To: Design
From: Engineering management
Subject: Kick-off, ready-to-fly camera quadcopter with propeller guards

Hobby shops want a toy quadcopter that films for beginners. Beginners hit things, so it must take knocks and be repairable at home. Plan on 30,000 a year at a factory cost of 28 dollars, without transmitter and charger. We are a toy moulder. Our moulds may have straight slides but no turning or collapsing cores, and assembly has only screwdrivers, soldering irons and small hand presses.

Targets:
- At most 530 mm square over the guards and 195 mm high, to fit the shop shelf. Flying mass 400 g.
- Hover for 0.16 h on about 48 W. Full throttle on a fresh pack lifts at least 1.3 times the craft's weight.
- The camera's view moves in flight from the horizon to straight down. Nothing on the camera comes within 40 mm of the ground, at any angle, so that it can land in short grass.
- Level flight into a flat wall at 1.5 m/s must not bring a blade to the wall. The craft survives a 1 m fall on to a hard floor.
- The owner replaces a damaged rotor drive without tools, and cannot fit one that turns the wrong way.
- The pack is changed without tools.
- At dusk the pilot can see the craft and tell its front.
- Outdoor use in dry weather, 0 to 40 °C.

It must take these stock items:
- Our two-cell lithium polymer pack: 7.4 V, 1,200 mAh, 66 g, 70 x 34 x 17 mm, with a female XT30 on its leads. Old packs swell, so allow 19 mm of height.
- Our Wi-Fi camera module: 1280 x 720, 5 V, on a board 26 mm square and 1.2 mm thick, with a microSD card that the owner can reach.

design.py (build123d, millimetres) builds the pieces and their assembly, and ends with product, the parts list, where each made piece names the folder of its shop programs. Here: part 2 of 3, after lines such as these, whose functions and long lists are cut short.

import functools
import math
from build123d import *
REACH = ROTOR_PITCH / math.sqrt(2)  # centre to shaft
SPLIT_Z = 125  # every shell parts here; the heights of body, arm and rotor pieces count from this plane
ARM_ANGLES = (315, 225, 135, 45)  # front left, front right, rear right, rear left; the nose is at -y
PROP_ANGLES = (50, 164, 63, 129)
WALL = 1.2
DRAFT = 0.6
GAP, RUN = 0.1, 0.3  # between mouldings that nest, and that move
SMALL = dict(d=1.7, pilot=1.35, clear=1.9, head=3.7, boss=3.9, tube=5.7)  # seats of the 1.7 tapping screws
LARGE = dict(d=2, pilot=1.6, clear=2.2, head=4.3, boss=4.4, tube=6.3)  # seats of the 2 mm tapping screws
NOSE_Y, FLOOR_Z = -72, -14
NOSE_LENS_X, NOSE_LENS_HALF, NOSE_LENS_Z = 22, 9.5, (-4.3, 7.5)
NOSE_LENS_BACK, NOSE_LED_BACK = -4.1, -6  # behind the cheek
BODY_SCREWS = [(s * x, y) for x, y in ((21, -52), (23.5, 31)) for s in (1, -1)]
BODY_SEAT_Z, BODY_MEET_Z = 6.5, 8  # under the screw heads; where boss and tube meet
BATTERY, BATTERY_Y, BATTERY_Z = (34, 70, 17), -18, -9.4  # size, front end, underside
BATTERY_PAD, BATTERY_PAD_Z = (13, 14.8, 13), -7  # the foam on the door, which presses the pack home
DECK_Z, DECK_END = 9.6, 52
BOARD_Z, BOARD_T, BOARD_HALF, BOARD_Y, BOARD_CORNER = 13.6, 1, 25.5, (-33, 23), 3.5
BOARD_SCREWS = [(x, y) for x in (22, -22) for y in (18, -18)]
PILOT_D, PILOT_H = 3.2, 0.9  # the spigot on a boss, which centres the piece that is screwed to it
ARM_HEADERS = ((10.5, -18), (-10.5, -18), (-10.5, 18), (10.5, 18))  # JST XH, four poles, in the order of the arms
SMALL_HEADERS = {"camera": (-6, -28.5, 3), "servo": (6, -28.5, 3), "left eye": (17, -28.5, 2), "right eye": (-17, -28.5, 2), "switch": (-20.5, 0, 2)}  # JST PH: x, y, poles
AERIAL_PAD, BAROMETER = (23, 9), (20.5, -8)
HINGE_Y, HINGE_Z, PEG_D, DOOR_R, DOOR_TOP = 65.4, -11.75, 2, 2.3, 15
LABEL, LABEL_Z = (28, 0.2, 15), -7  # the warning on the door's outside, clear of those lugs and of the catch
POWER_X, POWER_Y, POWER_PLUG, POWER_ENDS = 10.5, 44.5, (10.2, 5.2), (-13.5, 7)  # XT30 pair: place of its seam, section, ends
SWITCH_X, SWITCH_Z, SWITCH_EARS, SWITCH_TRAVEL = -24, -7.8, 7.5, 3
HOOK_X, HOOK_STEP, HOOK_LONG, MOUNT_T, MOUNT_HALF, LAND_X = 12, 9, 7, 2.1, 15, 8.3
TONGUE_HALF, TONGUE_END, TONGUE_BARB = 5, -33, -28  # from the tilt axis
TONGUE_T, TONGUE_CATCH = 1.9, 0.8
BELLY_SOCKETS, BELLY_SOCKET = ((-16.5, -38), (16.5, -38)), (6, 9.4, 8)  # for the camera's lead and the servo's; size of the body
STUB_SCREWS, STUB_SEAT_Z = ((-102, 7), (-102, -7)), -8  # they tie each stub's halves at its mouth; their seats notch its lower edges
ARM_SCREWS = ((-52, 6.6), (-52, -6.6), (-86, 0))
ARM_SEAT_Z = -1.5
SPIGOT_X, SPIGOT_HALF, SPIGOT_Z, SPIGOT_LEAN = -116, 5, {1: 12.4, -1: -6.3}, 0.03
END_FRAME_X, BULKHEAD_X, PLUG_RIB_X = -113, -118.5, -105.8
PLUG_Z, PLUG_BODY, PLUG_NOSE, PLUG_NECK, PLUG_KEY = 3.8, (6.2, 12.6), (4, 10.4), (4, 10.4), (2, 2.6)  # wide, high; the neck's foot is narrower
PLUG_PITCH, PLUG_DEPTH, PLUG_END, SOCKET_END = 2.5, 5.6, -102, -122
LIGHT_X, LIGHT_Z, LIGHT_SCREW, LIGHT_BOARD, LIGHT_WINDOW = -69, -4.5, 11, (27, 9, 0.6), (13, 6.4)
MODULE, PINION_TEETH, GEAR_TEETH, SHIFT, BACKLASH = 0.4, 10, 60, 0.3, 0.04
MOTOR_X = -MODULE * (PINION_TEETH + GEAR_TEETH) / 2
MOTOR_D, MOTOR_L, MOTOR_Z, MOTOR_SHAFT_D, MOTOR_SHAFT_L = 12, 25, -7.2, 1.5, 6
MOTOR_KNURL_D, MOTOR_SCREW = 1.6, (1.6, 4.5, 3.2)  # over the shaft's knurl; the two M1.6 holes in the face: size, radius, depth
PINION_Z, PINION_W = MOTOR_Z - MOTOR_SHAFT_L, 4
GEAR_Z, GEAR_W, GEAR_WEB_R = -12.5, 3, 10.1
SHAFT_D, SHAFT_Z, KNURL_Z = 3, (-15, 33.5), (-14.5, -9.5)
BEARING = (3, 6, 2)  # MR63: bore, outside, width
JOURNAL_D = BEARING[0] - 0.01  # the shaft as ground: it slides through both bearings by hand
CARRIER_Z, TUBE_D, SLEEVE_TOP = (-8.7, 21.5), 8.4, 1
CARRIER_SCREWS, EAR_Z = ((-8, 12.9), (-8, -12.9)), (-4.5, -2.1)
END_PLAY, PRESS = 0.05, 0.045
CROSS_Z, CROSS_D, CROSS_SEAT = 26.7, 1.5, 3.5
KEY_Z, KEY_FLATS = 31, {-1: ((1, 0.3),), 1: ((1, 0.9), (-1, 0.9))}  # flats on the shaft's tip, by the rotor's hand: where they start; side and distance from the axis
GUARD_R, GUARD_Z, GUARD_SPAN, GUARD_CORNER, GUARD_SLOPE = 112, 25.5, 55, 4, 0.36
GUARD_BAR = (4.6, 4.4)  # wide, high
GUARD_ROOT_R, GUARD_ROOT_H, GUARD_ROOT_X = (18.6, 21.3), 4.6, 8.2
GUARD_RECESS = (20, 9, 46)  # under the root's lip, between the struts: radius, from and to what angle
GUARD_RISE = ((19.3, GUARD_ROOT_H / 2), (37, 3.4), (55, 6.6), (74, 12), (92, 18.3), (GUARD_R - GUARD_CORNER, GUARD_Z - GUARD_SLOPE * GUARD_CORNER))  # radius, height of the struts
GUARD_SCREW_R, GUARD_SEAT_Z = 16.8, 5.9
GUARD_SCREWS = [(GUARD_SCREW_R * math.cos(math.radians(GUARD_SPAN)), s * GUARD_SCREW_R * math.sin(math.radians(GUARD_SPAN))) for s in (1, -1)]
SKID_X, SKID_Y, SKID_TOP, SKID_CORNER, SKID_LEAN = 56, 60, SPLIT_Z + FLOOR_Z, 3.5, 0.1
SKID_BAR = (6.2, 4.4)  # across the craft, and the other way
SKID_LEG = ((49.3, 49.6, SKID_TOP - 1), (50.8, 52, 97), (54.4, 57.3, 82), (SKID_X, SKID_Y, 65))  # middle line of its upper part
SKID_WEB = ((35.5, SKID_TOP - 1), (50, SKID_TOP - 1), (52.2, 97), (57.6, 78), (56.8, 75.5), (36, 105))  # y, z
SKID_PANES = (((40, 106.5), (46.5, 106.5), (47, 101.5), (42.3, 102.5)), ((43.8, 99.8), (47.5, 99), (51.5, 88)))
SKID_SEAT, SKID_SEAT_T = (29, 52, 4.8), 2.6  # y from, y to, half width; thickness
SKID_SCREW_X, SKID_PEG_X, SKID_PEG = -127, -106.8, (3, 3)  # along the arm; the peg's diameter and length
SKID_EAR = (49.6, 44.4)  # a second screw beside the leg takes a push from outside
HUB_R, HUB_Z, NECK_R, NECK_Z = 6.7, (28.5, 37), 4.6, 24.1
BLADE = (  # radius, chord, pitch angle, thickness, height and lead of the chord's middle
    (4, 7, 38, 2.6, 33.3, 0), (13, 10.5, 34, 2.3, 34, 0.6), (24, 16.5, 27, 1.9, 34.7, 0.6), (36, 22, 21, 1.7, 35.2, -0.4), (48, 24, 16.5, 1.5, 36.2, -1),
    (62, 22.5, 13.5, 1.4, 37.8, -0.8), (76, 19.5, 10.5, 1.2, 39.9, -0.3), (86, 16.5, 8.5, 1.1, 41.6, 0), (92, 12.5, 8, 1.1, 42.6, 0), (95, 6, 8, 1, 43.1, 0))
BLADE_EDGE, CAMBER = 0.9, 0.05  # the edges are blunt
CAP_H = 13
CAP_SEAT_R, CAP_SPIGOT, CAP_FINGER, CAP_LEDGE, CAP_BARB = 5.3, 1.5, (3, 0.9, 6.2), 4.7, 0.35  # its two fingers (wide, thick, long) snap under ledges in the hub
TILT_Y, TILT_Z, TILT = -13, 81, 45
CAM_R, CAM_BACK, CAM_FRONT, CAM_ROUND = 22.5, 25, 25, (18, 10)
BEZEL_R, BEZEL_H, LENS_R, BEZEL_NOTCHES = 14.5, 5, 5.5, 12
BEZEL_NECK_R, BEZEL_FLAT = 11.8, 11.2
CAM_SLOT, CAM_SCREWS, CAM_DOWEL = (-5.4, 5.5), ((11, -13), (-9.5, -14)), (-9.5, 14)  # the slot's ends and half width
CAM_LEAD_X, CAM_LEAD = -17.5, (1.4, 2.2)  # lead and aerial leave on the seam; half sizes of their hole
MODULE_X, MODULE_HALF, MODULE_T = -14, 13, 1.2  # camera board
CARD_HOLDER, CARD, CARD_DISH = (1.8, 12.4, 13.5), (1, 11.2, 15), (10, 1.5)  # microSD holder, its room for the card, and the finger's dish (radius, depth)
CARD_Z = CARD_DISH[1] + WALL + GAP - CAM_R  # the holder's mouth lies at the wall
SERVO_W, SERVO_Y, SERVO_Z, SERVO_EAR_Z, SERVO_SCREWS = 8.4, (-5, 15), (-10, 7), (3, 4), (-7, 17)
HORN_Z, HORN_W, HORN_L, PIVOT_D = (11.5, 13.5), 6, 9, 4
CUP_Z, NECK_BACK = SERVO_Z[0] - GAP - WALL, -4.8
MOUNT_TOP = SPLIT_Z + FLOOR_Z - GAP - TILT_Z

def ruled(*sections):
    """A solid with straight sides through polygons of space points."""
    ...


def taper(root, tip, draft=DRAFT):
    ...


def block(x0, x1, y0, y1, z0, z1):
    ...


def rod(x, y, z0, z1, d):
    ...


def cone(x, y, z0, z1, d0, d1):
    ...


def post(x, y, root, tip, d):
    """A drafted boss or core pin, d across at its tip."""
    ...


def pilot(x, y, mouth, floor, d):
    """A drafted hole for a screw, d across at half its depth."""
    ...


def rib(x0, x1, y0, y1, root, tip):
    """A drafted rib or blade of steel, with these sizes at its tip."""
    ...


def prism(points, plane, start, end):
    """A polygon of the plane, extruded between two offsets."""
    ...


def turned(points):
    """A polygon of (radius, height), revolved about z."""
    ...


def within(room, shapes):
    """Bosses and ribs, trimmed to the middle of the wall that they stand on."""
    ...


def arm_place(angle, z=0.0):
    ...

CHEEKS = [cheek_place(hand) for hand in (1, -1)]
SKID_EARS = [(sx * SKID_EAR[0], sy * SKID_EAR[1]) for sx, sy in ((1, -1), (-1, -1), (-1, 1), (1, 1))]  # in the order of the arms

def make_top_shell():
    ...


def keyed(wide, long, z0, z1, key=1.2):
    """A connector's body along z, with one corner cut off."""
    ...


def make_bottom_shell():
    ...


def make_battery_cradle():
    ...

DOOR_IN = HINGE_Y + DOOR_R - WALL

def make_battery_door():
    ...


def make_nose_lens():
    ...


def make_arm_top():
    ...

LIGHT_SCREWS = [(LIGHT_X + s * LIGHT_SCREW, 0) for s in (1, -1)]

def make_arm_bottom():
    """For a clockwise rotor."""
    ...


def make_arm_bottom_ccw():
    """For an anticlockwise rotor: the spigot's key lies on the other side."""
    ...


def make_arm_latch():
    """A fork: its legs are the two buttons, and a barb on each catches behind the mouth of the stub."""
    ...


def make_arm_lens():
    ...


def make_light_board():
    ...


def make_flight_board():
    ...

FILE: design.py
# ================================================================ rotor drive
def toothed(teeth, shift):
    """The outline of an involute spur gear of 20 degrees, with a tooth on +x."""
    pitch, angle = MODULE * teeth / 2, math.radians(20)
    base, tip, root = pitch * math.cos(angle), pitch + MODULE * (1 + shift), pitch - MODULE * (1.25 - shift)
    involute = lambda r: math.sqrt(r * r / base**2 - 1) - math.acos(base / r) if r > base else 0
    half = lambda r: (MODULE * (math.pi / 2 + 2 * shift * math.tan(angle)) - BACKLASH) / 2 / pitch + involute(pitch) - involute(r)
    at, edges = lambda r, a: (r * math.cos(a), r * math.sin(a)), []
    radii = [root + (tip - root) * k / 4 for k in range(5)]
    for mid in (2 * math.pi * k / teeth for k in range(teeth)):
        edges += [Edge.make_spline([at(r, mid - half(r)) for r in radii]), Edge.make_three_point_arc(at(tip, mid - half(tip)), at(tip, mid), at(tip, mid + half(tip))),
                  Edge.make_spline([at(r, mid + half(r)) for r in radii[::-1]]),
                  Edge.make_three_point_arc(at(root, mid + half(root)), at(root, mid + math.pi / teeth), at(root, mid + 2 * math.pi / teeth - half(root)))]
    return Face(Wire(edges))


def make_pinion():
    with BuildPart() as pinion:
        extrude(toothed(PINION_TEETH, SHIFT), PINION_W)
        Hole(MOTOR_SHAFT_D / 2)
        add([cone(0, 0, z, z + s * 0.15, MOTOR_SHAFT_D + 0.3, MOTOR_SHAFT_D) for z, s in ((0, 1), (PINION_W, -1))], mode=Mode.SUBTRACT)
    return pinion.part


def make_main_gear():
    top, nose = GEAR_Z + GEAR_W, CARRIER_Z[0] - END_PLAY
    with BuildPart() as gear:
        extrude(Pos(0, 0, GEAR_Z) * toothed(GEAR_TEETH, -SHIFT), GEAR_W)
        add(post(0, 0, GEAR_Z, SHAFT_Z[0], 6))
        add(post(0, 0, top, nose, 4.2))  # it bears on the inner ring alone
        add([turned([(3.1, z), (3.2, z + s * 0.8), (GEAR_WEB_R - 0.1, z + s * 0.8), (GEAR_WEB_R, z)]) for z, s in ((GEAR_Z, 1), (top, -1))], mode=Mode.SUBTRACT)
        with Locations((0, 0, top)), PolarLocations(6.6, 6):
            Hole(2.2)
        add(rod(0, 0, SHAFT_Z[0], nose, SHAFT_D - PRESS), mode=Mode.SUBTRACT)
        add(cone(0, 0, SHAFT_Z[0], SHAFT_Z[0] + 0.4, SHAFT_D + 0.6, SHAFT_D - PRESS), mode=Mode.SUBTRACT)
    return gear.part


def rotor_shaft(hand):
    with BuildPart() as shaft:
        add(rod(0, 0, *SHAFT_Z, JOURNAL_D))  # knurled over KNURL_Z for the gear, and drawn plain there
        chamfer(shaft.edges().filter_by(GeomType.CIRCLE), 0.3)
        add([block(s * x, s * SHAFT_D, -SHAFT_D, SHAFT_D, KEY_Z, SHAFT_Z[1] + 1) for s, x in KEY_FLATS[hand]], mode=Mode.SUBTRACT)
        with Locations(Plane.XZ):
            add(rod(0, CROSS_Z, -SHAFT_D, SHAFT_D, CROSS_D), mode=Mode.SUBTRACT)
    return shaft.part


def make_rotor_shaft():
    """For a clockwise rotor."""
    return rotor_shaft(-1)


def make_rotor_shaft_ccw():
    return rotor_shaft(1)


def make_shaft_collar():
    with BuildPart() as collar:
        add(turned([(SHAFT_D / 2 + 0.2, 0), (2.15, 0), (2.2, 0.5), (3.3, 0.5), (3.25, 2.1), ((SHAFT_D - 2 * PRESS) / 2, 2.1), ((SHAFT_D - 2 * PRESS) / 2, 0.3)]))
    return collar.part


def carrier_bores():
    """From below: the lower bearing's seat and half the tube. From above: the rest, and the motor's seat."""
    (low, high), seat, wide, mid = CARRIER_Z, BEARING[1] - PRESS, BEARING[2], sum(CARRIER_Z) / 2
    below = [turned([(0, low), (seat / 2 + 0.3, low), (seat / 2, low + 0.3), (seat / 2, low + wide), (2.55, low + wide), (2.4, mid), (0, mid)])]
    above = [turned([(0, high), (seat / 2 + 0.3, high), (seat / 2, high - 0.3), (seat / 2, high - wide), (2.55, high - wide), (2.4, mid), (0, mid)])]
    r, (d, circle, _) = MOTOR_D / 2 + GAP, MOTOR_SCREW  # the motor shifts in its sleeve to set the backlash
    above += [Pos(MOTOR_X, 0) * turned([(0, low), (2.8, low), (2.8, MOTOR_Z), (r, MOTOR_Z), (r + taper(MOTOR_Z, SLEEVE_TOP), SLEEVE_TOP), (0, SLEEVE_TOP)])]
    above += [block(MOTOR_X - d / 2 - GAP, MOTOR_X + d / 2 + GAP, -circle, circle, low, MOTOR_Z), *(rod(MOTOR_X, s * circle, low, MOTOR_Z, d + 2 * GAP) for s in (1, -1))]
    above += [rib(MOTOR_X - MOTOR_D, MOTOR_X - 2.5, -MOTOR_D, MOTOR_D, SLEEVE_TOP + 1, MOTOR_Z + 0.6), rib(MOTOR_X - 3, MOTOR_X + 2.5, -MOTOR_D, MOTOR_D, SLEEVE_TOP + 1, EAR_Z[1])]  # the air passes down the bare can
    below += [rod(x, y, EAR_Z[0], EAR_Z[0] + PILOT_H + GAP, PILOT_D + 2 * GAP) for x, y in CARRIER_SCREWS]
    above += [rod(x, y, EAR_Z[0] + PILOT_H + GAP, EAR_Z[1], SMALL["clear"]) for x, y in CARRIER_SCREWS]
    return below, above


def make_drive_carrier():
    (low, high), (plate, top), (x, y) = CARRIER_Z, EAR_Z, CARRIER_SCREWS[0]
    cup, tube = MOTOR_D / 2 + 1.15, TUBE_D / 2 + taper(plate, high)
    with BuildPart() as carrier:
        with BuildSketch(Plane.XY.offset(plate)):
            Polygon((MOTOR_X, -5), (x - 1.8, -y), (x + 1.8, -y), (1.5, -3), (1.5, 3), (x + 1.8, y), (x - 1.8, y), (MOTOR_X, 5), align=None)
        extrude(amount=1.8)
        add(turned([(0, low), (tube - 0.1, low), (tube, plate), (TUBE_D / 2, high - 0.4), (TUBE_D / 2 - 0.4, high), (0, high)]))
        add(Pos(MOTOR_X, 0) * turned([(0, low), (cup - 0.8, low), (cup - 0.1, low + 0.9), (cup, plate), (cup - 0.06, SLEEVE_TOP), (0, SLEEVE_TOP)]))
        add([rib(MOTOR_X + 6.5, -3.5, -0.7, 0.7, plate, z) for z in (low + 0.5, SLEEVE_TOP - 0.5)])
        add([post(x, y, plate, top, 5.1) for x, y in CARRIER_SCREWS])
        add([c for bores in carrier_bores() for c in bores], mode=Mode.SUBTRACT)
    return carrier.part


# ================================================================ propeller, guard and skid
def blade_section(r, chord, pitch, thick, z, lead, hand):
    """A cambered section; the leading edge lies toward +y for hand 1."""
    c, s = math.cos(math.radians(pitch)), math.sin(math.radians(pitch))
    at = lambda u, up: Vector(r, hand * (u * chord * c + lead), z + u * chord * s + up)
    bulge, edge = CAMBER * chord / c, BLADE_EDGE / 2 / c
    return Wire([
        Edge.make_spline([at(-0.5, edge), at(0.08, bulge + thick / 2 / c), at(0.5, edge)], parameters=[0, 0.58, 1]),
        Edge.make_line(at(0.5, edge), at(0.5, -edge)),
        Edge.make_spline([at(0.5, -edge), at(0.08, bulge - thick / 2 / c), at(-0.5, -edge)], parameters=[0, 0.42, 1]),
        Edge.make_line(at(-0.5, -edge), at(-0.5, edge))])


@functools.cache
def blade(hand):
    return Solid.make_loft([blade_section(*row, hand) for row in BLADE])


def cross_hole():
    """For the cross screw: its head's seat, its clearance and, beyond the shaft, its pilot."""
    steps = [(0, -NECK_R - 1), (1.45, -NECK_R - 1), (1.45, -CROSS_SEAT), (CROSS_D / 2, -CROSS_SEAT), (CROSS_D / 2, 0), (0.55, 0), (0.55, NECK_R + 1), (0, NECK_R + 1)]
    return Pos(0, 0, CROSS_Z) * Rot(-90, 0, 0) * turned(steps)


def hub_pocket():
    """It cores the hub, but for a rib that ties the two blades' roots together. The rib's raised ends clock the cap."""
    top, floor = HUB_Z[1], HUB_Z[0] + 2
    boss = top - CAP_SPIGOT - RUN
    pocket = turned([(0, boss), (2.8, boss), (2.9, floor), (CAP_SEAT_R - 0.04, floor), (CAP_SEAT_R + 0.04, top), (0, top)])
    key = [(-0.7, floor), (0.7, floor), (0.68, top - 0.8), (0.3, top - 0.3), (-0.3, top - 0.3), (-0.68, top - 0.8)]
    return pocket - rib(-HUB_R, HUB_R, -0.7, 0.7, floor, boss) - [prism(key, Plane.YZ, s * (CAP_SEAT_R - 1.2), s * HUB_R) for s in (1, -1)]


def hub_slots():
    """Two slots from below leave the ledges for the cap's barbs."""
    low, ledge, r, half = HUB_Z[0], HUB_Z[1] - CAP_LEDGE, CAP_SEAT_R + CAP_BARB + GAP, CAP_FINGER[0] / 2 + 0.5
    return list((turned([(NECK_R + 0.15, low - 0.1), (r + 0.04, low - 0.1), (r, ledge), (NECK_R + 0.2, ledge)]) & rib(-half, half, -HUB_R, HUB_R, low - 0.1, ledge)).solids())


def hub_bore(hand):
    """Its lands let in only the tip of a shaft of the same hand."""
    r, floor = SHAFT_D / 2 + 0.02, SHAFT_Z[1] + 0.3
    lands = [rib(s * (x + GAP), s * SHAFT_D, -SHAFT_D, SHAFT_D, floor + 1, KEY_Z + RUN) for s, x in KEY_FLATS[hand]]
    return turned([(0, NECK_Z), (r + 0.45, NECK_Z), (r + taper(NECK_Z, floor - 3), NECK_Z + 0.4), (r, floor - 3), (r, floor), (0, floor)]) - lands


def propeller(hand):
    (low, top), waist = HUB_Z, BLADE[0][4]
    with BuildPart() as prop:
        add(turned([(0, NECK_Z), (NECK_R - 0.08, NECK_Z), (NECK_R, low), (HUB_R - 0.2, low), (HUB_R - 0.02, low + 0.3), (HUB_R + 0.06, waist), (HUB_R, top), (0, top)]))
        with PolarLocations(0, 2):
            add(blade(hand))
        add([hub_pocket(), *hub_slots(), hub_bore(hand), cross_hole()], mode=Mode.SUBTRACT)
    return prop.part


def make_propeller_cw():
    return propeller(-1)


def make_propeller_ccw():
    return propeller(1)


def make_cap():
    (wide, thick, long), spigot, barb = CAP_FINGER, CAP_SEAT_R - 0.06, CAP_SEAT_R + CAP_BARB
    bore = spigot - thick - 0.1
    finger = [(bore, 0), (bore + 0.07, -long), (spigot - 0.15, -long), (barb, 0.9 - long), (barb, -CAP_LEDGE - 0.4), (spigot - 0.04, 0.05 - CAP_LEDGE), (spigot, 0)]  # its shoulder slopes at 45 degrees, to pull off
    with BuildPart() as cap:
        with BuildSketch(Plane.XZ):
            with BuildLine():
                Spline((HUB_R, 0), (5.4, 6), (3, 11.2), (0, CAP_H), tangents=((-0.1, 1), (-1, 0)))
                Polyline((0, CAP_H), (0, CAP_H - 1.6), (1.3, CAP_H - 2.1), (3.2, 7.4), (bore - 0.1, 4), (bore, 0), (bore, -CAP_SPIGOT), (spigot, -CAP_SPIGOT), (spigot, 0), (HUB_R, 0))
            make_face()
        revolve(axis=Axis.Z)
        add(block(-wide / 2 - 1, wide / 2 + 1, -HUB_R, HUB_R, -CAP_SPIGOT, 0), mode=Mode.SUBTRACT)
        add(prism([(-0.85, 0), (0.85, 0), (0.87, -0.8), (1.6, -CAP_SPIGOT), (-1.6, -CAP_SPIGOT), (-0.87, -0.8)], Plane.YZ, -HUB_R, HUB_R), mode=Mode.SUBTRACT)  # for the hub's keys
        add(within(rib(-wide / 2, wide / 2, -HUB_R, HUB_R, 0, -long), [turned(finger)]))
    return cap.part


def guard_rise():
    """The middle line of a strut, in the plane y = 0."""
    return Edge.make_spline([(r, 0, z) for r, z in GUARD_RISE], tangents=[(1, 0, 0), (1, 0, GUARD_SLOPE)])


def oval(path, across, wide, high):
    """A bar's section, a full oval, at the start of its path."""
    along = path % 0
    plane = Plane(path @ 0, x_dir=Vector(across) - along * along.dot(Vector(across)), z_dir=along)
    full = lambda v: math.copysign(abs(v) ** 0.85, v)
    turns = [(k + 0.5) * math.pi / 6 + math.pi / 6 for k in range(12)]
    return Face(Wire([Edge.make_spline([plane.from_local_coords((wide / 2 * full(math.cos(t)), high / 2 * full(math.sin(t)))) for t in turns], periodic=True)]))


def make_guard():
    left, right = (guard_rise().rotate(Axis.Z, s * GUARD_SPAN) for s in (-1, 1))
    turn = math.radians(GUARD_SPAN) - math.asin(GUARD_CORNER / (GUARD_R - GUARD_CORNER))
    rail = [(GUARD_R * math.cos(a), GUARD_R * math.sin(a), GUARD_Z) for a in (-turn, 0, turn)]
    with BuildLine() as hoop:
        add([left, right])
        arc, pull = ThreePointArc(*rail), 0.56 * GUARD_CORNER
        Bezier(left @ 1, left @ 1 + pull * (left % 1), arc @ 0 - pull * (arc % 0), arc @ 0)
        Bezier(right @ 1, right @ 1 + pull * (right % 1), arc @ 1 + pull * (arc % 1), arc @ 1)
    with BuildLine() as middle:
        add(guard_rise())
        Line(guard_rise() @ 1, rail[1])
    with BuildPart() as guard:
        with BuildSketch():  # the root lies in the pod's slot
            Circle(GUARD_ROOT_R[1])
            Circle(GUARD_ROOT_R[0], mode=Mode.SUBTRACT)
            split(bisect_by=Plane.YZ.offset(GUARD_ROOT_X))
            with Locations(*GUARD_SCREWS):
                Circle(2.3)
                Circle(SMALL["clear"] / 2, mode=Mode.SUBTRACT)
        extrude(amount=GUARD_ROOT_H)
        r, start, end = GUARD_RECESS
        with BuildSketch(Plane.XZ.rotated((0, 0, start))):
            Polygon((r, -1), (r + 3, -1), (r + 3, GUARD_ROOT_H / 2), (r + 0.1, GUARD_ROOT_H / 2), align=None)
        cut = revolve(axis=Axis.Z, revolution_arc=end - start, mode=Mode.PRIVATE)
        add([cut, cut.mirror(Plane.XZ)], mode=Mode.SUBTRACT)
        for path, slim in ((hoop.wire(), 0), (middle.wire(), 0.4)):
            sweep(oval(path, Vector(0, 0, 1).cross(path % 0), GUARD_BAR[0], GUARD_BAR[1] - slim), path)
        with BuildSketch(Plane(rail[1], x_dir=(1, 0, GUARD_SLOPE), z_dir=(-GUARD_SLOPE, 0, 1))):  # the middle strut flares into the rail
            with BuildLine():
                a, b = (-11, 1.7), (-2, 9)
                RadiusArc(a, b, -8.5)
                RadiusArc((a[0], -a[1]), (b[0], -b[1]), 8.5)
                Polyline(b, (-0.5, b[1]), (-0.5, -b[1]), (b[0], -b[1]))
                Line(a, (a[0], -a[1]))
            make_face()
        extrude(amount=1.5, dir=(0, 0, 1), both=True)
    return guard.part


def skid_leg():
    return Edge.make_spline(SKID_LEG, tangents=[(0.05, 0.06, -1), (0, 0, -1)])


def skid_sheet(points, x0, x1):
    """A plate that hangs along the arm and leans with the leg: a polygon of (y, z), between two offsets along x."""
    return ruled(*([(y + x - SKID_LEAN * (SKID_TOP - SKID_SEAT_T - z), y, z) for y, z in points] for x in (x0, x1)))


def skid_on(x):
    """A place along the arm, on the skid's +y end."""
    return ((REACH + x) / math.sqrt(2),) * 2


def skid_seat():
    """The plate under the stub; its underside falls to the mould's parting."""
    (y0, y1, half), low, rise = SKID_SEAT, SKID_TOP - SKID_SEAT_T, taper(0, 10, 1)
    ex, ey = SKID_EAR
    plate = [(y0 - half, y0), (y0 - 0.6, y0 - 0.3), (y0 + half, y0), (ex - 5.8, ey - 5.4), (ex + 1.4, ey - 2.6), (ex + 2.8, ey - 0.4), (y1 + half - 2.5, y1 - 2.5), (y1 + half - 2.5, y1 + 0.3), (y1, y1 + 0.6), (y1 - half + 0.3, y1 + 0.3)]
    ridge = [(-10.3, low + rise), (-0.3, low), (9.7, low + rise), (9.7, SKID_TOP + 1), (-10.3, SKID_TOP + 1)]
    return prism(plate, Plane.XY, low - 1, SKID_TOP) & ruled(*([(y + x, y, z) for x, z in ridge] for y in (y0 - 1, y1 + 1)))


def skid_peg(x, y):
    d, top = SKID_PEG[0], SKID_TOP + SKID_PEG[1]
    return Pos(x, y) * turned([(0, SKID_TOP - 1), (d / 2, SKID_TOP - 1), (d / 2, top - 0.5), (d / 2 - 0.4, top), (0, top)])


def make_skid():
    rail_z, leg = SKID_BAR[1] / 2, skid_leg()
    with BuildLine() as loop:
        add([leg, leg.mirror(Plane.XZ)])
        FilletPolyline(leg @ 1, (SKID_X, SKID_Y, rail_z), (SKID_X, -SKID_Y, rail_z), (SKID_X, -SKID_Y, (leg @ 1).Z), radius=SKID_CORNER)
    with BuildPart() as head:
        add(skid_sheet(SKID_WEB, -2.6, 2))
        add([skid_sheet(pane, x0, x1) for pane in SKID_PANES for x0, x1 in ((-4, -1.3), (0.7, 4))], mode=Mode.SUBTRACT)
        add(skid_seat())
        add(skid_peg(*skid_on(SKID_PEG_X)))
        add(rod(*skid_on(SKID_SCREW_X), SKID_TOP - SKID_SEAT_T - 0.1, SKID_TOP, LARGE["clear"]), mode=Mode.SUBTRACT)
        add(rod(*SKID_EAR, SKID_TOP - SKID_SEAT_T - 0.1, SKID_TOP, SMALL["clear"]), mode=Mode.SUBTRACT)
        mirror(about=Plane.XZ)
    with BuildPart() as skid:
        sweep(oval(loop.wire(), (1, 0, 0), *SKID_BAR), loop.wire())
        add(head.part)
    return skid.part


# ================================================================ camera
@functools.cache
def capsule(side, wall=0.0):
    """Half of the camera's body. With a wall: the room inside."""
    with BuildPart() as shell:
        with BuildSketch() as outline:
            with Locations(((CAM_BACK - CAM_FRONT) / 2, 0)):
                Rectangle(CAM_BACK + CAM_FRONT - 2 * wall, CAM_R - wall, align=(Align.CENTER, Align.MIN))
            fillet(outline.vertices().group_by(Axis.Y)[-1].sort_by(Axis.X)[-1], CAM_ROUND[0] - wall)
            fillet(outline.vertices().group_by(Axis.Y)[-1].sort_by(Axis.X)[0], CAM_ROUND[1] - wall)
        revolve(axis=Axis((0, 0, 0), (side, 0, 0)), revolution_arc=180)
    return shell.part


def camera_notches(side):
    """What is open toward the parting: the slot for the mount, whose ends are the stops, the bezel's seat and the lead's hole."""
    end, half = CAM_SLOT
    seat = Plane.YZ * rod(0, 0, -CAM_FRONT - 1, -CAM_FRONT + 2, 2 * (BEZEL_NECK_R + GAP)) & block(-40, 0, -BEZEL_FLAT - GAP, 20, -20, 20)
    lead = rib(CAM_LEAD_X - CAM_LEAD[0], CAM_LEAD_X + CAM_LEAD[0], CAM_R - 4, CAM_R + 1, -side, side * CAM_LEAD[1])
    return [rib(end, 40, end, 40, -side, side * half), seat, lead]


CARD_X = MODULE_X + CARD_HOLDER[0] / 2


def card_dish(wall=0.0):
    """The hollow in which a finger reaches the card, or with a wall its back."""
    r, depth = CARD_DISH
    return Pos(CARD_X, 0, depth - CAM_R - r) * Rot(0, 90, 0) * Solid.make_sphere(r + wall)


def camera_openings():
    """In the -z half: the screws' seats, and the card's slot in its dish."""
    cuts = [c for x, y in CAM_SCREWS for c in (post(x, y, -CAM_R, ARM_SEAT_Z, SMALL["head"]), rod(x, y, ARM_SEAT_Z, 1, SMALL["clear"]))]
    thick, wide = CARD[0] / 2 + GAP, CARD[1] / 2 + GAP
    return cuts + [card_dish(), rib(CARD_X - thick, CARD_X + thick, -wide, wide, -CAM_R - 1, CARD_Z + 0.5)]


def module_ribs(side):
    """Two slotted ribs hold the edge of the camera's board."""
    slot = rib(MODULE_X - MODULE_T - GAP, MODULE_X + GAP, -12, 12, 0, side * (MODULE_HALF + 1.5 * GAP))
    return [rib(MODULE_X - MODULE_T - 1.6, MODULE_X + 1.6, y - 0.5, y + 0.5, side * CAM_R, side * (MODULE_HALF - 2)) - slot for y in (-8.5, 8.5)]


def horn_outline(wide, root, tip):
    with BuildPart() as horn:
        for z, grow in ((root, taper(root, tip)), (tip, 0)):
            with BuildSketch(Plane.XY.offset(z)):
                SlotCenterPoint((HORN_L / 2, 0), (0, 0), wide + 2 * grow)
        loft()
    return horn.part


def make_camera_left():
    with BuildPart() as half:
        add(capsule(1))
        add(capsule(1, WALL), mode=Mode.SUBTRACT)
        fence = horn_outline(HORN_W + 2.2, CAM_R, HORN_Z[0] - 0.3) - horn_outline(HORN_W - 0.1, HORN_Z[0] - 0.3, CAM_R)  # round the servo's horn
        add(within(capsule(1, WALL / 2), [fence, post(0, 0, CAM_R, HORN_Z[1] + GAP, 2.4), *module_ribs(1), *(post(x, y, CAM_R, 1, SMALL["boss"]) for x, y in CAM_SCREWS)]))
        add(within(capsule(1, WALL / 2) + rod(*CAM_DOWEL, -3, 1, 6), [post(*CAM_DOWEL, CAM_R, -3, 2.2)]))  # a dowel
        add([pilot(x, y, 1, 10, SMALL["pilot"]) for x, y in CAM_SCREWS], mode=Mode.SUBTRACT)
        add(camera_notches(1), mode=Mode.SUBTRACT)
    return half.part


def make_camera_right():
    with BuildPart() as half:
        add(capsule(-1))
        add(capsule(-1, WALL), mode=Mode.SUBTRACT)
        bearing = post(0, 0, -CAM_R, CUP_Z - 0.2, PIVOT_D + 2.6) - post(0, 0, CUP_Z, -CAM_R, PIVOT_D)
        add(within(capsule(-1, WALL / 2), [bearing, card_dish(WALL), post(*CAM_DOWEL, -CAM_R, -0.2, 4.4) - post(*CAM_DOWEL, 0, -9, 2.25), *module_ribs(-1), *(post(x, y, -CAM_R, 0, SMALL["tube"]) for x, y in CAM_SCREWS)]))
        add([post(x, y, 0, 1, SMALL["tube"] - 0.1) for x, y in CAM_SCREWS])
        add([post(x, y, 1, 2, SMALL["tube"] - 0.1) - rod(x, y, 1, 2, SMALL["boss"] + GAP) for x, y in CAM_SCREWS])  # the other half's bosses centre here
        add(camera_notches(-1) + camera_openings(), mode=Mode.SUBTRACT)
    return half.part


def bezel_room():
    return turned([(0, -2.4), (BEZEL_NECK_R - 1.5, -2.4), (BEZEL_NECK_R - 1.6, BEZEL_H - WALL), (0, BEZEL_H - WALL)])


def make_bezel():
    groove = -WALL - GAP
    with BuildPart() as bezel:
        add(turned([(0, -2.4), (BEZEL_NECK_R + 0.9, -2.4), (BEZEL_NECK_R + 0.9, groove), (BEZEL_NECK_R, groove), (BEZEL_NECK_R, 0), (BEZEL_R, 0), (BEZEL_R - 0.1, BEZEL_H - 0.7), (BEZEL_R - 0.8, BEZEL_H), (0, BEZEL_H)]))
        with PolarLocations(BEZEL_R, BEZEL_NOTCHES, 15):
            add(rib(-0.8, 2, -1.5, 1.5, BEZEL_H + 1, 1.5), mode=Mode.SUBTRACT)
        add(block(-10, 10, -BEZEL_R, -BEZEL_FLAT, groove, 0), mode=Mode.SUBTRACT)  # keys it in the halves
        add([bezel_room(), rod(0, 0, 0, BEZEL_H, 2 * LENS_R + RUN)], mode=Mode.SUBTRACT)
    return bezel.part


def mount_pockets():
    """Open toward +z: the servo's cup, its screws' pilots and the core of the neck."""
    play = RUN / 2
    half, seat = SERVO_W / 2 + play, SERVO_EAR_Z[0]
    return [rib(-half, half, SERVO_Y[0] - play, SERVO_Y[1] + play, seat, CUP_Z + WALL), rib(-2.9, 2.9, SERVO_SCREWS[1] + 2.4, MOUNT_TOP - MOUNT_T - 0.1, seat, NECK_BACK + 1.6),
            *(pilot(0, y, seat, -seat, SMALL["pilot"]) for y in SERVO_SCREWS)]


def make_camera_mount():
    half, seat, under = SERVO_W / 2 + 1.4, SERVO_EAR_Z[0], MOUNT_TOP - MOUNT_T
    d = taper(0, HOOK_X)
    with BuildPart() as mount:
        add([rib(-MOUNT_HALF + d, MOUNT_HALF - d, under + d, MOUNT_TOP - d, 0, s * HOOK_X) for s in (1, -1)])
        lead = [(MOUNT_HALF - 3, -0.2), (MOUNT_HALF + 1, -0.2), (MOUNT_HALF + 1, 0.7)]  # into the hooks
        add([ruled(*([(x, y + s * (rise + taper(0, z)), z) for x, rise in lead] for z in (-HOOK_X - 1, 0, HOOK_X + 1))) for y, s in ((under, 1), (MOUNT_TOP, -1))], mode=Mode.SUBTRACT)
        top, barb, low = MOUNT_TOP - 0.1, MOUNT_TOP + GAP + TONGUE_CATCH, MOUNT_TOP - 0.1 - TONGUE_T
        tongue = [(-MOUNT_HALF + 1, top), (TONGUE_BARB + 3, top), (TONGUE_BARB + 0.8, barb), (TONGUE_BARB, barb), (TONGUE_BARB, top),
                  (TONGUE_BARB - 1, top), (TONGUE_END, top - 1.5), (TONGUE_END, low - 1.1), (TONGUE_BARB - 0.8, low), (-MOUNT_HALF + 1, low)]
        extrude(Face(Wire.make_polygon(tongue)), TONGUE_HALF, both=True, taper=DRAFT)
        add(block(-4.5, 4.5, SERVO_Y[1], under + 0.5, -seat, seat))
        add(rib(-4.4, 4.4, SERVO_SCREWS[1] + 1, under + 0.5, 0, NECK_BACK))
        add(block(-2.2, 2.2, SERVO_SCREWS[0] - 2.2, SERVO_Y[0], -seat, seat))
        add([rib(-half + taper(0, z), half - taper(0, z), SERVO_Y[0] - 1.4 + taper(0, z), SERVO_Y[1] + 1.4 - taper(0, z), 0, z) for z in (seat, CUP_Z)])
        add(post(0, 0, CUP_Z, CUP_Z - 4, PIVOT_D - 0.1))
        add(mount_pockets(), mode=Mode.SUBTRACT)
    return mount.part


# ================================================================ bought parts
def tapping_screw(d, length):
    head, high = 0.95 * d, 0.83 * d
    with BuildPart() as screw:
        add(turned([(0, -length), (0.1 * d, -length), (d / 2, 0.8 * d - length), (d / 2, 0), (head, 0), (head, 0.58 * high), (0.68 * head, high), (0, high)]))
        with Locations((0, 0, high)):
            Box(1.1 * d, 0.25 * d, high, mode=Mode.SUBTRACT)
            Box(0.25 * d, 1.1 * d, high, mode=Mode.SUBTRACT)
    return screw.part


def make_motor_screw():
    """ISO 7045 M1.6 x 4."""
    with BuildPart() as screw:
        add(turned([(0, -4), (0.6, -4), (0.8, -3.8), (0.8, 0), (1.6, 0), (1.6, 0.6), (1, 1.3), (0, 1.3)]))
        with Locations((0, 0, 1.3)):
            Box(1.6, 0.4, 1.4, mode=Mode.SUBTRACT)
            Box(0.4, 1.6, 1.4, mode=Mode.SUBTRACT)
    return screw.part

def make_motor_can():
    """Shaft down; the front face lies on z = 0."""
    with BuildPart() as can:
        add(rod(0, 0, 0, MOTOR_L, MOTOR_D))
        chamfer(can.edges().filter_by(GeomType.CIRCLE), 0.4)
        add(rod(0, 0, -0.8, 0, 4.5))
        add([block(-3.6, -3.2, s * 1.5 - 0.6, s * 1.5 + 0.6, MOTOR_L, MOTOR_L + 1.6) for s in (1, -1)])  # solder tags
        add(rod(0, 0, -1, MOTOR_L - 2, MOTOR_SHAFT_D + 0.06), mode=Mode.SUBTRACT)
        add([rod(0, s * MOTOR_SCREW[1], 0, MOTOR_SCREW[2], MOTOR_SCREW[0]) for s in (1, -1)], mode=Mode.SUBTRACT)
    return can.part


def make_motor_shaft():
    with BuildPart() as shaft:
        add(rod(0, 0, -MOTOR_SHAFT_L, MOTOR_L - 2.05, MOTOR_SHAFT_D))
        chamfer(shaft.edges().filter_by(GeomType.CIRCLE), 0.1)
        add(rod(0, 0, 0.5 - MOTOR_SHAFT_L, PINION_W - MOTOR_SHAFT_L, MOTOR_KNURL_D))  # the knurl's teeth
    return shaft.part


def bearing_ring(inside, outside):
    with BuildPart() as ring:
        with BuildSketch():
            Circle(outside / 2)
            Circle(inside / 2, mode=Mode.SUBTRACT)
        extrude(amount=BEARING[2])
        chamfer(ring.edges().filter_by(GeomType.CIRCLE), 0.08)
    return ring.part


def make_bearing_inner():
    return bearing_ring(BEARING[0], 4.44)


def make_bearing_outer():
    return bearing_ring(4.5, BEARING[1])


PLUG_PINS = [PLUG_Z + (1.5 - k) * PLUG_PITCH for k in range(4)]  # heights: the motor's pair above, the light's below


def plug_outline(x, size, grow=0.0, key=1.2):
    """The connector's section at x, with one corner cut off, so that the halves mate one way only."""
    y, z = size[0] / 2 + grow, size[1] / 2 + grow
    key += 0.58 * grow
    return [(x, v, PLUG_Z + w) for v, w in ((-y, -z), (y, -z), (y, z - key), (y - key, z), (-y, z))]


def plug_block(x0, x1):
    return block(x0, x1, -PLUG_BODY[0] / 2, PLUG_BODY[0] / 2, PLUG_Z - PLUG_BODY[1] / 2, PLUG_Z + PLUG_BODY[1] / 2)


def plug_neck(x0, x1):
    (wide, high), (foot, rise) = PLUG_NECK, PLUG_KEY
    return [block(x0, x1, -half, half, PLUG_Z - high / 2 + z, PLUG_Z + high / 2) for half, z in ((wide / 2, rise), (foot / 2, 0))]


PLUG_FRONT = SPIGOT_X + WALL + 0.2


def make_arm_plug():
    """Its pins stand in a shroud, whose funnel takes the socket's nose before they meet their contacts."""
    floor = PLUG_FRONT + PLUG_DEPTH
    with BuildPart() as plug:
        add([plug_block(PLUG_FRONT, PLUG_RIB_X - 0.7), *plug_neck(PLUG_RIB_X - 0.7, PLUG_END)])
        add(ruled(*(plug_outline(x, PLUG_NOSE, grow) for x, grow in ((PLUG_FRONT, 0.7), (PLUG_FRONT + 0.8, GAP), (floor, GAP)))), mode=Mode.SUBTRACT)
        with Locations(Plane.YZ):
            add([rod(0, z, floor - 3.8, floor, 0.9) for z in PLUG_PINS])
    return plug.part


def make_arm_socket():
    flange, tip = SPIGOT_X - 0.4, PLUG_FRONT + PLUG_DEPTH - 0.3
    with BuildPart() as socket:
        add([plug_block(SOCKET_END, BULKHEAD_X - 0.75), *plug_neck(BULKHEAD_X - 0.75, BULKHEAD_X + 0.75), plug_block(BULKHEAD_X + 0.75, flange)])
        add(ruled(*(plug_outline(x, PLUG_NOSE, grow) for x, grow in ((flange, 0), (tip - 0.8, 0), (tip, -0.5)))))
        with Locations(Plane.YZ):
            add([c for z in PLUG_PINS for c in (rod(0, z, tip - 4.5, tip, 1), cone(0, z, tip, tip - 0.4, 1.6, 1))], mode=Mode.SUBTRACT)
    return socket.part


def make_belly_socket():
    """It is pushed up into the floor, whose underside lies on z = 0, until its two wings snap."""
    wide, long, high = BELLY_SOCKET
    wing = [(long / 2 - 0.6, high), (long / 2, high), (long / 2 + 0.5, WALL + 0.7), (long / 2 + 0.5, WALL + 0.05), (long / 2 - 0.6, WALL + 0.05)]
    with BuildPart() as socket:
        add([keyed(wide, long, 0, high), block(-wide / 2 - 0.6, wide / 2 + 0.6, -long / 2 - 1, long / 2 + 1, -0.8, 0)])
        add([block(-1.6, 1.6, s * (long / 2 - 1.2), s * long, WALL - 0.3, high - 1) for s in (1, -1)], mode=Mode.SUBTRACT)
        add([prism([(s * y, z) for y, z in wing], Plane.YZ, -1.2, 1.2) for s in (1, -1)])
        add(keyed(wide - 2, long - 3.2, -0.8, 4.5), mode=Mode.SUBTRACT)
    return socket.part


def make_belly_plug():
    wide, long, _ = BELLY_SOCKET
    with BuildPart() as plug:
        add([keyed(wide - 1.96, long - 3.16, -0.8, 4.3), block(-wide / 2 + 0.4, wide / 2 - 0.4, -long / 2 + 0.7, long / 2 - 0.7, -4.3, -0.8)])  # drawn as its friction lock springs
    return plug.part


def make_battery():
    wide, long, _ = BATTERY
    with BuildPart() as pack:
        Box(*BATTERY, align=(Align.CENTER, Align.MIN, Align.MIN))
        fillet(pack.edges().filter_by(Axis.Y), 2.5)
        add(block(-16, -7.5, long, long + 4, 4, 11.5))  # its JST XH balance plug, folded against the end
        fold = DOOR_IN - BATTERY_Y - 1.5
        add([block(-15, -7.5, long, fold, 0.6, 1), block(-15, -7.5, fold - 0.4, fold, 0.6, 16)])  # its tab of tape, folded up inside the door, by which it is pulled out
    return pack.part


def make_battery_pad():
    with BuildPart() as pad:
        Box(*BATTERY_PAD, align=(Align.CENTER, Align.MAX, Align.MIN))
    return pad.part


def make_warning_label():
    with BuildPart() as label:
        Box(*LABEL, align=(Align.CENTER, Align.MIN, Align.MIN))
    return label.part


def xt30_nose(deep, grow=0.0):
    """The XT30's polarised section, from the seam toward the plug."""
    x, z, mid = 4.1 + grow, 1.8 + grow, POWER_PLUG[1] / 2
    return prism([(-x, mid - z), (x - 1, mid - z), (x, mid - z + 1), (x, mid + z - 1), (x - 1, mid + z), (-x, mid + z)], Plane.XZ, 0, deep)


def make_power_socket():
    """The female half, on the battery's leads."""
    wide, high = POWER_PLUG
    with BuildPart() as socket:
        add([block(-wide / 2, wide / 2, 0, POWER_ENDS[1], 0, high), xt30_nose(5.2)])
        with Locations(Plane.XZ):
            add([rod(x, high / 2, 0.2, 5.2, 2) for x in (2.5, -2.5)], mode=Mode.SUBTRACT)
    return socket.part


def make_power_plug():
    """The male half, on the craft's leads; its pins stand inside the shroud."""
    wide, high = POWER_PLUG
    with BuildPart() as plug:
        add(block(-wide / 2, wide / 2, POWER_ENDS[0], 0, 0, high))
        add(xt30_nose(5.5, 0.05), mode=Mode.SUBTRACT)
        with Locations(Plane.XZ):
            add([rod(x, high / 2, 1, 5.5, 2.04) for x in (2.5, -2.5)])  # slit pins, drawn as they spring
    return plug.part


def make_switch_body():
    """Lever down; the ears' face lies on z = 0, and it slides along y."""
    with BuildPart() as body:
        add(block(-3, 3, -SWITCH_EARS - 2.3, SWITCH_EARS + 2.3, 0, 0.8))
        add(block(-3, 3, -5.3, 5.3, 0, 5))
        add([block(-0.6, 0.6, y - 0.2, y + 0.2, 5, 8) for y in (-3, 0, 3)])
        add([rod(0, s * SWITCH_EARS, 0, 0.8, SMALL["clear"]) for s in (1, -1)], mode=Mode.SUBTRACT)
        add(block(-1.55, 1.55, -1.5 - SWITCH_TRAVEL / 2, 1.5 + SWITCH_TRAVEL / 2, 0, 2.5), mode=Mode.SUBTRACT)
        add(block(-2.25, 2.25, -1.5 - SWITCH_TRAVEL / 2, 1.5 + SWITCH_TRAVEL / 2, 0.9, 2.5), mode=Mode.SUBTRACT)
    return body.part


def make_switch_lever():
    with BuildPart() as lever:
        add([block(-1.5, 1.5, -1.5, 1.5, -8, 1), block(-2.2, 2.2, -1.5, 1.5, 0.95, 2.45)])
    return lever.part


def make_nose_led():
    with BuildPart() as led:
        add(turned([(0, 0), (1.9, 0), (1.9, 1), (1.5, 1), (1.5, 3.66), (0, 3.66)]))
        with Locations((0, 0, 3.66)):
            Sphere(1.5, arc_size1=0, align=(Align.CENTER, Align.CENTER, Align.MIN))
        add(block(-1.5, 1.5, -0.25, 0.25, -4, 0))
    return led.part


def header(poles, pitch, wide, high):
    # a JST board header and its keyed plug, drawn as one piece
    long = (poles - 1) * pitch + 2 * pitch - 0.1
    with BuildPart() as part:
        add(block(-long / 2, long / 2, -wide / 2, wide / 2, 0, high - 2))
        add(block(0.6 - long / 2, long / 2 - 0.6, 0.7 - wide / 2, wide / 2 - 0.7, high - 2, high))
        add(block(-pitch / 2, pitch / 2, -wide / 2, 0, high - 2, high - 1))
    return part.part


def make_foam_pad():
    with BuildPart() as pad:
        Box(5, 5, 3, align=(Align.CENTER, Align.CENTER, Align.MIN))
        Box(2.8, 2.8, 1.1, align=(Align.CENTER, Align.CENTER, Align.MIN), mode=Mode.SUBTRACT)  # where the barometer presses it in
    return pad.part


XH, PH = (2.5, 5.75, 9.8), (2, 4.5, 8)  # pitch, width and mated height


def make_servo_case():
    half, (y0, y1) = SERVO_W / 2, SERVO_Y
    with BuildPart() as case:
        add(block(-half, half, y0, y1, *SERVO_Z))
        add(block(-half, half, SERVO_SCREWS[0] - 2, SERVO_SCREWS[1] + 2, *SERVO_EAR_Z))
        add([rod(0, 0, SERVO_Z[1], 10, SERVO_W), rod(0, 5, SERVO_Z[1], 9, 4.5)])
        add([rod(0, y, *SERVO_EAR_Z, SMALL["clear"]) for y in SERVO_SCREWS] + [rod(0, 0, 4, 10, 4)], mode=Mode.SUBTRACT)
    return case.part


def make_servo_output():
    with BuildPart() as output:
        with BuildSketch(Plane.XY.offset(HORN_Z[0])):
            SlotCenterPoint((HORN_L / 2, 0), (0, 0), HORN_W)
            with Locations((6, 0), (HORN_L, 0)):
                Circle(0.5, mode=Mode.SUBTRACT)
        extrude(amount=HORN_Z[1] - HORN_Z[0])
        add([rod(0, 0, 4.05, 10.2, 3.94), rod(0, 0, 10.1, HORN_Z[0], HORN_W)])
    return output.part


def make_camera_module():
    front = MODULE_X - MODULE_T
    with BuildPart() as module:
        add(block(front, MODULE_X, -MODULE_HALF, MODULE_HALF, -MODULE_HALF, MODULE_HALF))
        add(block(front - 5, front, -6.5, 6.5, -6.5, 6.5))  # lens holder
        thick, wide, long = CARD_HOLDER
        add(block(front, MODULE_X + thick, -wide / 2, wide / 2, CARD_Z, CARD_Z + long))  # push-push microSD holder; a seated card stands 2.5 out of it
        add(block(CARD_X - CARD[0] / 2, CARD_X + CARD[0] / 2, -CARD[1] / 2, CARD[1] / 2, CARD_Z, CARD_Z + CARD[2] - 2.5), mode=Mode.SUBTRACT)
        add(block(MODULE_X, MODULE_X + 2, -6, 6, 0, 10))  # Wi-Fi can
        with Locations(Plane.YZ):
            add(rod(0, 0, 0.4 - CAM_FRONT - BEZEL_H, front - 5, 2 * LENS_R))
            add(cone(0, 0, 0.4 - CAM_FRONT - BEZEL_H, 2 - CAM_FRONT - BEZEL_H, 2 * LENS_R - 2, 3.5), mode=Mode.SUBTRACT)
    return module.part


# ================================================================ assembly
if __name__ == "__main__":
    BODY = Pos(0, 0, SPLIT_Z)
    ARMS = [arm_place(a, SPLIT_Z) for a in ARM_ANGLES]
    ROTORS = [arm * Rot(0, 0, turn - a) for arm, a, turn in zip(ARMS, ARM_ANGLES, PROP_ANGLES)]
    SKIDS = [Rot(0, 0, a) for a in (0, 180)]
    MOUNT = Pos(0, TILT_Y, TILT_Z) * Plane.YZ.location
    CAMERA = MOUNT * Rot(0, 0, TILT)
    BOARD = BODY * Pos(0, 0, BOARD_Z + BOARD_T)
    POWER = BODY * Pos(POWER_X, POWER_Y, DECK_Z + WALL)
    BELLY = [BODY * Pos(x, y, FLOOR_Z) for x, y in BELLY_SOCKETS]
    SWITCH = BODY * Pos(SWITCH_X, 0, SWITCH_Z)
    LEDS = [BODY * cheek * Pos(0, sum(NOSE_LENS_Z) / 2, NOSE_LED_BACK - 1) for cheek in CHEEKS]
    HEADERS = {name: BOARD * Pos(x, y) * Rot(0, 0, 90 * (name == "switch")) for name, (x, y, _) in SMALL_HEADERS.items()}
    UP = Rot(180, 0, 0)  # a screw that is driven from below
    BEARINGS_Z = (CARRIER_Z[0], CARRIER_Z[1] - BEARING[2])

    arm_top, arm_bottom, latch, arm_lens, light_board = make_arm_top(), make_arm_bottom(), make_arm_latch(), make_arm_lens(), make_light_board()
    carrier, gear, pinion, shaft, collar = make_drive_carrier(), make_main_gear(), make_pinion(), make_rotor_shaft(), make_shaft_collar()
    can, motor_shaft, inner, outer, plug, socket = make_motor_can(), make_motor_shaft(), make_bearing_inner(), make_bearing_outer(), make_arm_plug(), make_arm_socket()
    prop_cw, prop_ccw, cap, guard, skid, nose_lens, led = make_propeller_cw(), make_propeller_ccw(), make_cap(), make_guard(), make_skid(), make_nose_lens(), make_nose_led()
    short, small, long, stub_screw, cross, large, board_screw = (tapping_screw(*size) for size in ((1.7, 5), (1.7, 6), (1.7, 10), (1.7, 14), (1.4, 8), (2, 8), (2, 12)))
    arm_bottom_ccw, shaft_ccw, motor_screw, belly_socket, belly_plug = make_arm_bottom_ccw(), make_rotor_shaft_ccw(), make_motor_screw(), make_belly_socket(), make_belly_plug()
    arm_header, three_poles, two_poles = header(4, *XH), header(3, *PH), header(2, *PH)

    assembly = Compound(children=[
        BODY * make_bottom_shell(),  # Bottom shell-1
        BODY * make_top_shell(),  # Top shell-1
        BODY * make_battery_cradle(),  # Battery cradle-1
        BODY * make_battery_door(),  # Battery door-1
        BODY * Pos(0, BATTERY_Y, BATTERY_Z) * make_battery(),  # Battery-1
        BODY * Pos(0, DOOR_IN, BATTERY_PAD_Z) * make_battery_pad(),  # Battery foam-1
        BODY * Pos(0, HINGE_Y + DOOR_R, LABEL_Z) * make_warning_label(),  # Warning label-1
        POWER * make_power_socket(),  # Power socket-1
        POWER * make_power_plug(),  # Power plug-1
        BODY * Pos(0, 0, BOARD_Z) * make_flight_board(),  # Flight board-1
        BOARD * Pos(*BAROMETER) * make_foam_pad(),  # Barometer foam-1
        *[BOARD * Pos(x, y) * arm_header for x, y in ARM_HEADERS],  # Arm header
        *[HEADERS[name] * three_poles for name in ("camera", "servo")],  # Camera header
        *[HEADERS[name] * two_poles for name in ("left eye", "right eye", "switch")],  # Small header
        *[place * belly_socket for place in BELLY],  # Camera socket
        *[place * belly_plug for place in BELLY],  # Camera plug
        SWITCH * make_switch_body(),  # Switch body-1
        SWITCH * Pos(0, -SWITCH_TRAVEL / 2) * make_switch_lever(),  # Switch lever-1
        *[BODY * cheek * nose_lens for cheek in CHEEKS],  # Nose lens
        *[place * led for place in LEDS],  # Nose LED
        *[arm * socket for arm in ARMS],  # Arm socket
        *[arm * arm_bottom for arm in ARMS[::2]],  # Arm bottom
        *[arm * arm_bottom_ccw for arm in ARMS[1::2]],  # Arm bottom CCW
        *[arm * arm_top for arm in ARMS],  # Arm top
        *[arm * latch for arm in ARMS],  # Arm latch
        *[arm * plug for arm in ARMS],  # Arm plug
        *[arm * Pos(LIGHT_X, 0) * arm_lens for arm in ARMS],  # Arm lens
        *[arm * Pos(LIGHT_X, 0, LIGHT_Z + LIGHT_BOARD[2]) * UP * light_board for arm in ARMS],  # Light board
        *[arm * carrier for arm in ARMS],  # Drive carrier
        *[arm * Pos(MOTOR_X, 0, MOTOR_Z) * can for arm in ARMS],  # Motor can
        *[arm * Pos(MOTOR_X, 0, MOTOR_Z) * motor_shaft for arm in ARMS],  # Motor shaft
        *[arm * Pos(MOTOR_X, 0, PINION_Z) * Rot(0, 0, 180 / PINION_TEETH) * pinion for arm in ARMS],  # Pinion
        *[arm * gear for arm in ARMS],  # Main gear
        *[arm * Pos(0, 0, z) * outer for arm in ARMS for z in BEARINGS_Z],  # Bearing outer ring
        *[arm * Pos(0, 0, z) * inner for arm in ARMS for z in BEARINGS_Z],  # Bearing inner ring
        *[rotor * shaft for rotor in ROTORS[::2]],  # Rotor shaft
        *[rotor * shaft_ccw for rotor in ROTORS[1::2]],  # Rotor shaft CCW
        *[rotor * Pos(0, 0, CARRIER_Z[1]) * collar for rotor in ROTORS],  # Shaft collar
        *[rotor * prop_cw for rotor in ROTORS[::2]],  # Propeller CW
        *[rotor * prop_ccw for rotor in ROTORS[1::2]],  # Propeller CCW
        *[rotor * Pos(0, 0, HUB_Z[1]) * cap for rotor in ROTORS],  # Cap
        *[arm * guard for arm in ARMS],  # Guard
        *[place * skid for place in SKIDS],  # Skid
        MOUNT * make_camera_mount(),  # Camera mount-1
        MOUNT * make_servo_case(),  # Servo case-1
        CAMERA * make_servo_output(),  # Servo output-1
        CAMERA * make_camera_left(),  # Camera left-1
        CAMERA * make_camera_right(),  # Camera right-1
        CAMERA * make_camera_module(),  # Camera module-1
        CAMERA * Pos(-CAM_FRONT, 0) * Rot(0, -90, 0) * make_bezel(),  # Bezel-1
        *[rotor * Pos(0, -CROSS_SEAT, CROSS_Z) * Rot(90, 0, 0) * cross for rotor in ROTORS],  # Propeller screw
        *[arm * Pos(MOTOR_X, s * MOTOR_SCREW[1], CARRIER_Z[0]) * UP * motor_screw for arm in ARMS for s in (1, -1)],  # Motor screw
        *[arm * Pos(x, y, EAR_Z[1]) * small for arm in ARMS for x, y in CARRIER_SCREWS],  # Carrier screw
        *[arm * Pos(x, y, LIGHT_Z + LIGHT_BOARD[2]) * short for arm in ARMS for x, y in LIGHT_SCREWS],  # Light screw
        *[arm * Pos(x, y, ARM_SEAT_Z) * UP * small for arm in ARMS for x, y in ARM_SCREWS],  # Arm screw
        *[arm * Pos(x, y, GUARD_SEAT_Z) * long for arm in ARMS for x, y in GUARD_SCREWS],  # Guard screw
        *[arm * Pos(SKID_SCREW_X, 0, FLOOR_Z - SKID_SEAT_T) * UP * large for arm in ARMS],  # Skid screw
        *[Pos(x, y, SKID_TOP - SKID_SEAT_T + taper(0, SKID_EAR[0] - SKID_EAR[1] - 1.5, 1)) * UP * small for x, y in SKID_EARS],  # Skid outer screw
        *[BODY * Pos(x, y, BODY_SEAT_Z) * UP * large for x, y in BODY_SCREWS],  # Body screw
        *[arm * Pos(x, y, STUB_SEAT_Z) * UP * stub_screw for arm in ARMS for x, y in STUB_SCREWS],  # Stub screw
        *[BOARD * Pos(x, y) * board_screw for x, y in BOARD_SCREWS],  # Board screw
        *[SWITCH * Pos(0, s * SWITCH_EARS, 0.8) * short for s in (1, -1)],  # Switch screw
        *[MOUNT * Pos(0, y, SERVO_EAR_Z[1]) * small for y in SERVO_SCREWS],  # Servo screw
        *[CAMERA * Pos(x, y, ARM_SEAT_Z) * UP * long for x, y in CAM_SCREWS],  # Camera screw
    ])

    # ------------------------------------------------------------ helpers of the product's description
    def at(place, *point):
        return [round(v, 2) for v in (place * Pos(*point)).position]

    def way(place, *direction):
        return [round(v, 4) for v in ((place * Pos(*direction)).position - place.position).normalized()]

    def each(name, n, count=1):
        """The copies of a piece that belong to arm n."""
        return [f"{name}-{(n - 1) * count + k + 1}" for k in range(count)]

    def made(folder, material, finish):
        return {"folder": folder, "material": material, "finish": finish}

    def bought(name, material, finish, grams):
        return {"bought": name, "material": material, "finish": finish, "grams": grams}

    def put(copies, direction, travel):
        return {"put": [copies] if isinstance(copies, str) else copies, "from": list(direction), "travel": travel}

    FOUR, NAMES = (1, 2, 3, 4), ("front left", "front right", "rear right", "rear left")
    PROPS = ("Propeller CW-1", "Propeller CCW-1", "Propeller CW-2", "Propeller CCW-2")  # diagonal rotors share a hand, as flight needs
    BOTTOMS = ("Arm bottom-1", "Arm bottom CCW-1", "Arm bottom-2", "Arm bottom CCW-2")
    SHAFTS = ("Rotor shaft-1", "Rotor shaft CCW-1", "Rotor shaft-2", "Rotor shaft CCW-2")
    ABOVE, BELOW, LEFT, RIGHT = (0, 0, 1), (0, 0, -1), (1, 0, 0), (-1, 0, 0)
    BLACK = "#2b2b2d plastic"
    MOTOR = "coreless DC motor 12 x 25, knurled shaft 1.5, two M1.6 in the face, 7.4 V 22 W, 44000 rpm, 0.33 ohm"
    BEARING_NAME = "ball bearing MR63, 3 x 6 x 2"
    SERVO = "hobby servo 4.3 g with horn, 5 V, 0.06 N m"
    SLIDE_SWITCH = "slide switch SS-12F15 G8, SPDT with ears, 1 A"

    def arm_steps(n):
        bearing = lambda k: [each("Bearing outer ring", n, 2)[k], each("Bearing inner ring", n, 2)[k]]
        return [
            {"group": f"motor {n}", "steps": [{"put": [f"Motor can-{n}", f"Motor shaft-{n}"]}, put(f"Pinion-{n}", BELOW, 8)]},
            {"group": f"spindle {n}", "steps": [{"put": [SHAFTS[n - 1]]}, put(f"Main gear-{n}", BELOW, 10)]},
            {"group": f"drive {n}", "steps": [
                {"put": [f"Drive carrier-{n}"]}, put(bearing(0), BELOW, 6), put(bearing(1), ABOVE, 6), put(f"@spindle {n}", BELOW, 45),
                put(f"Shaft collar-{n}", ABOVE, 16), put(f"@motor {n}", ABOVE, 30), put(each("Motor screw", n, 2), BELOW, 12)]},
            {"group": f"arm {n}", "steps": [
                {"put": [BOTTOMS[n - 1]]}, put(f"@drive {n}", ABOVE, 25), put(each("Carrier screw", n, 2), ABOVE, 20),
                put(f"Arm lens-{n}", ABOVE, 20), put(f"Light board-{n}", ABOVE, 15), put(each("Light screw", n, 2), ABOVE, 15),
                put(f"Arm plug-{n}", ABOVE, 12), put(f"Arm latch-{n}", ABOVE, 10), put(f"Arm top-{n}", ABOVE, 40), put(each("Arm screw", n, 3), BELOW, 20)]}]

    def fitting_steps(n):
        outward = way(ARMS[n - 1], 1, 0, 0)
        return [put(f"@arm {n}", outward, 30), put(f"Guard-{n}", outward, 20), put(each("Guard screw", n, 2), ABOVE, 20),
                put(PROPS[n - 1], ABOVE, 15), put(f"Propeller screw-{n}", way(ROTORS[n - 1], 0, -1, 0), 12), put(f"Cap-{n}", ABOVE, 8)]

    def arm_joins(n):
        return [
            [f"Pinion-{n}", f"Motor shaft-{n}", "press"], [f"Main gear-{n}", SHAFTS[n - 1], "press"],  # both on knurls
            [f"Shaft collar-{n}", SHAFTS[n - 1], "press"],  # it sets the end play, and the propeller's neck backs it
            *([ring, f"Drive carrier-{n}", "press"] for ring in each("Bearing outer ring", n, 2)),
            [f"Cap-{n}", PROPS[n - 1], "snap"], [f"Arm latch-{n}", "Top shell-1", "snap"], [f"Arm header-{n}", "Flight board-1", "solder"]]

    def stop(place, point, direction, body="frame"):
        return [body, at(place, *point), way(place, *direction)]

    def wire(d, colour, *stops):
        return {"d": d, "finish": f"{colour} plastic", "through": list(stops)}
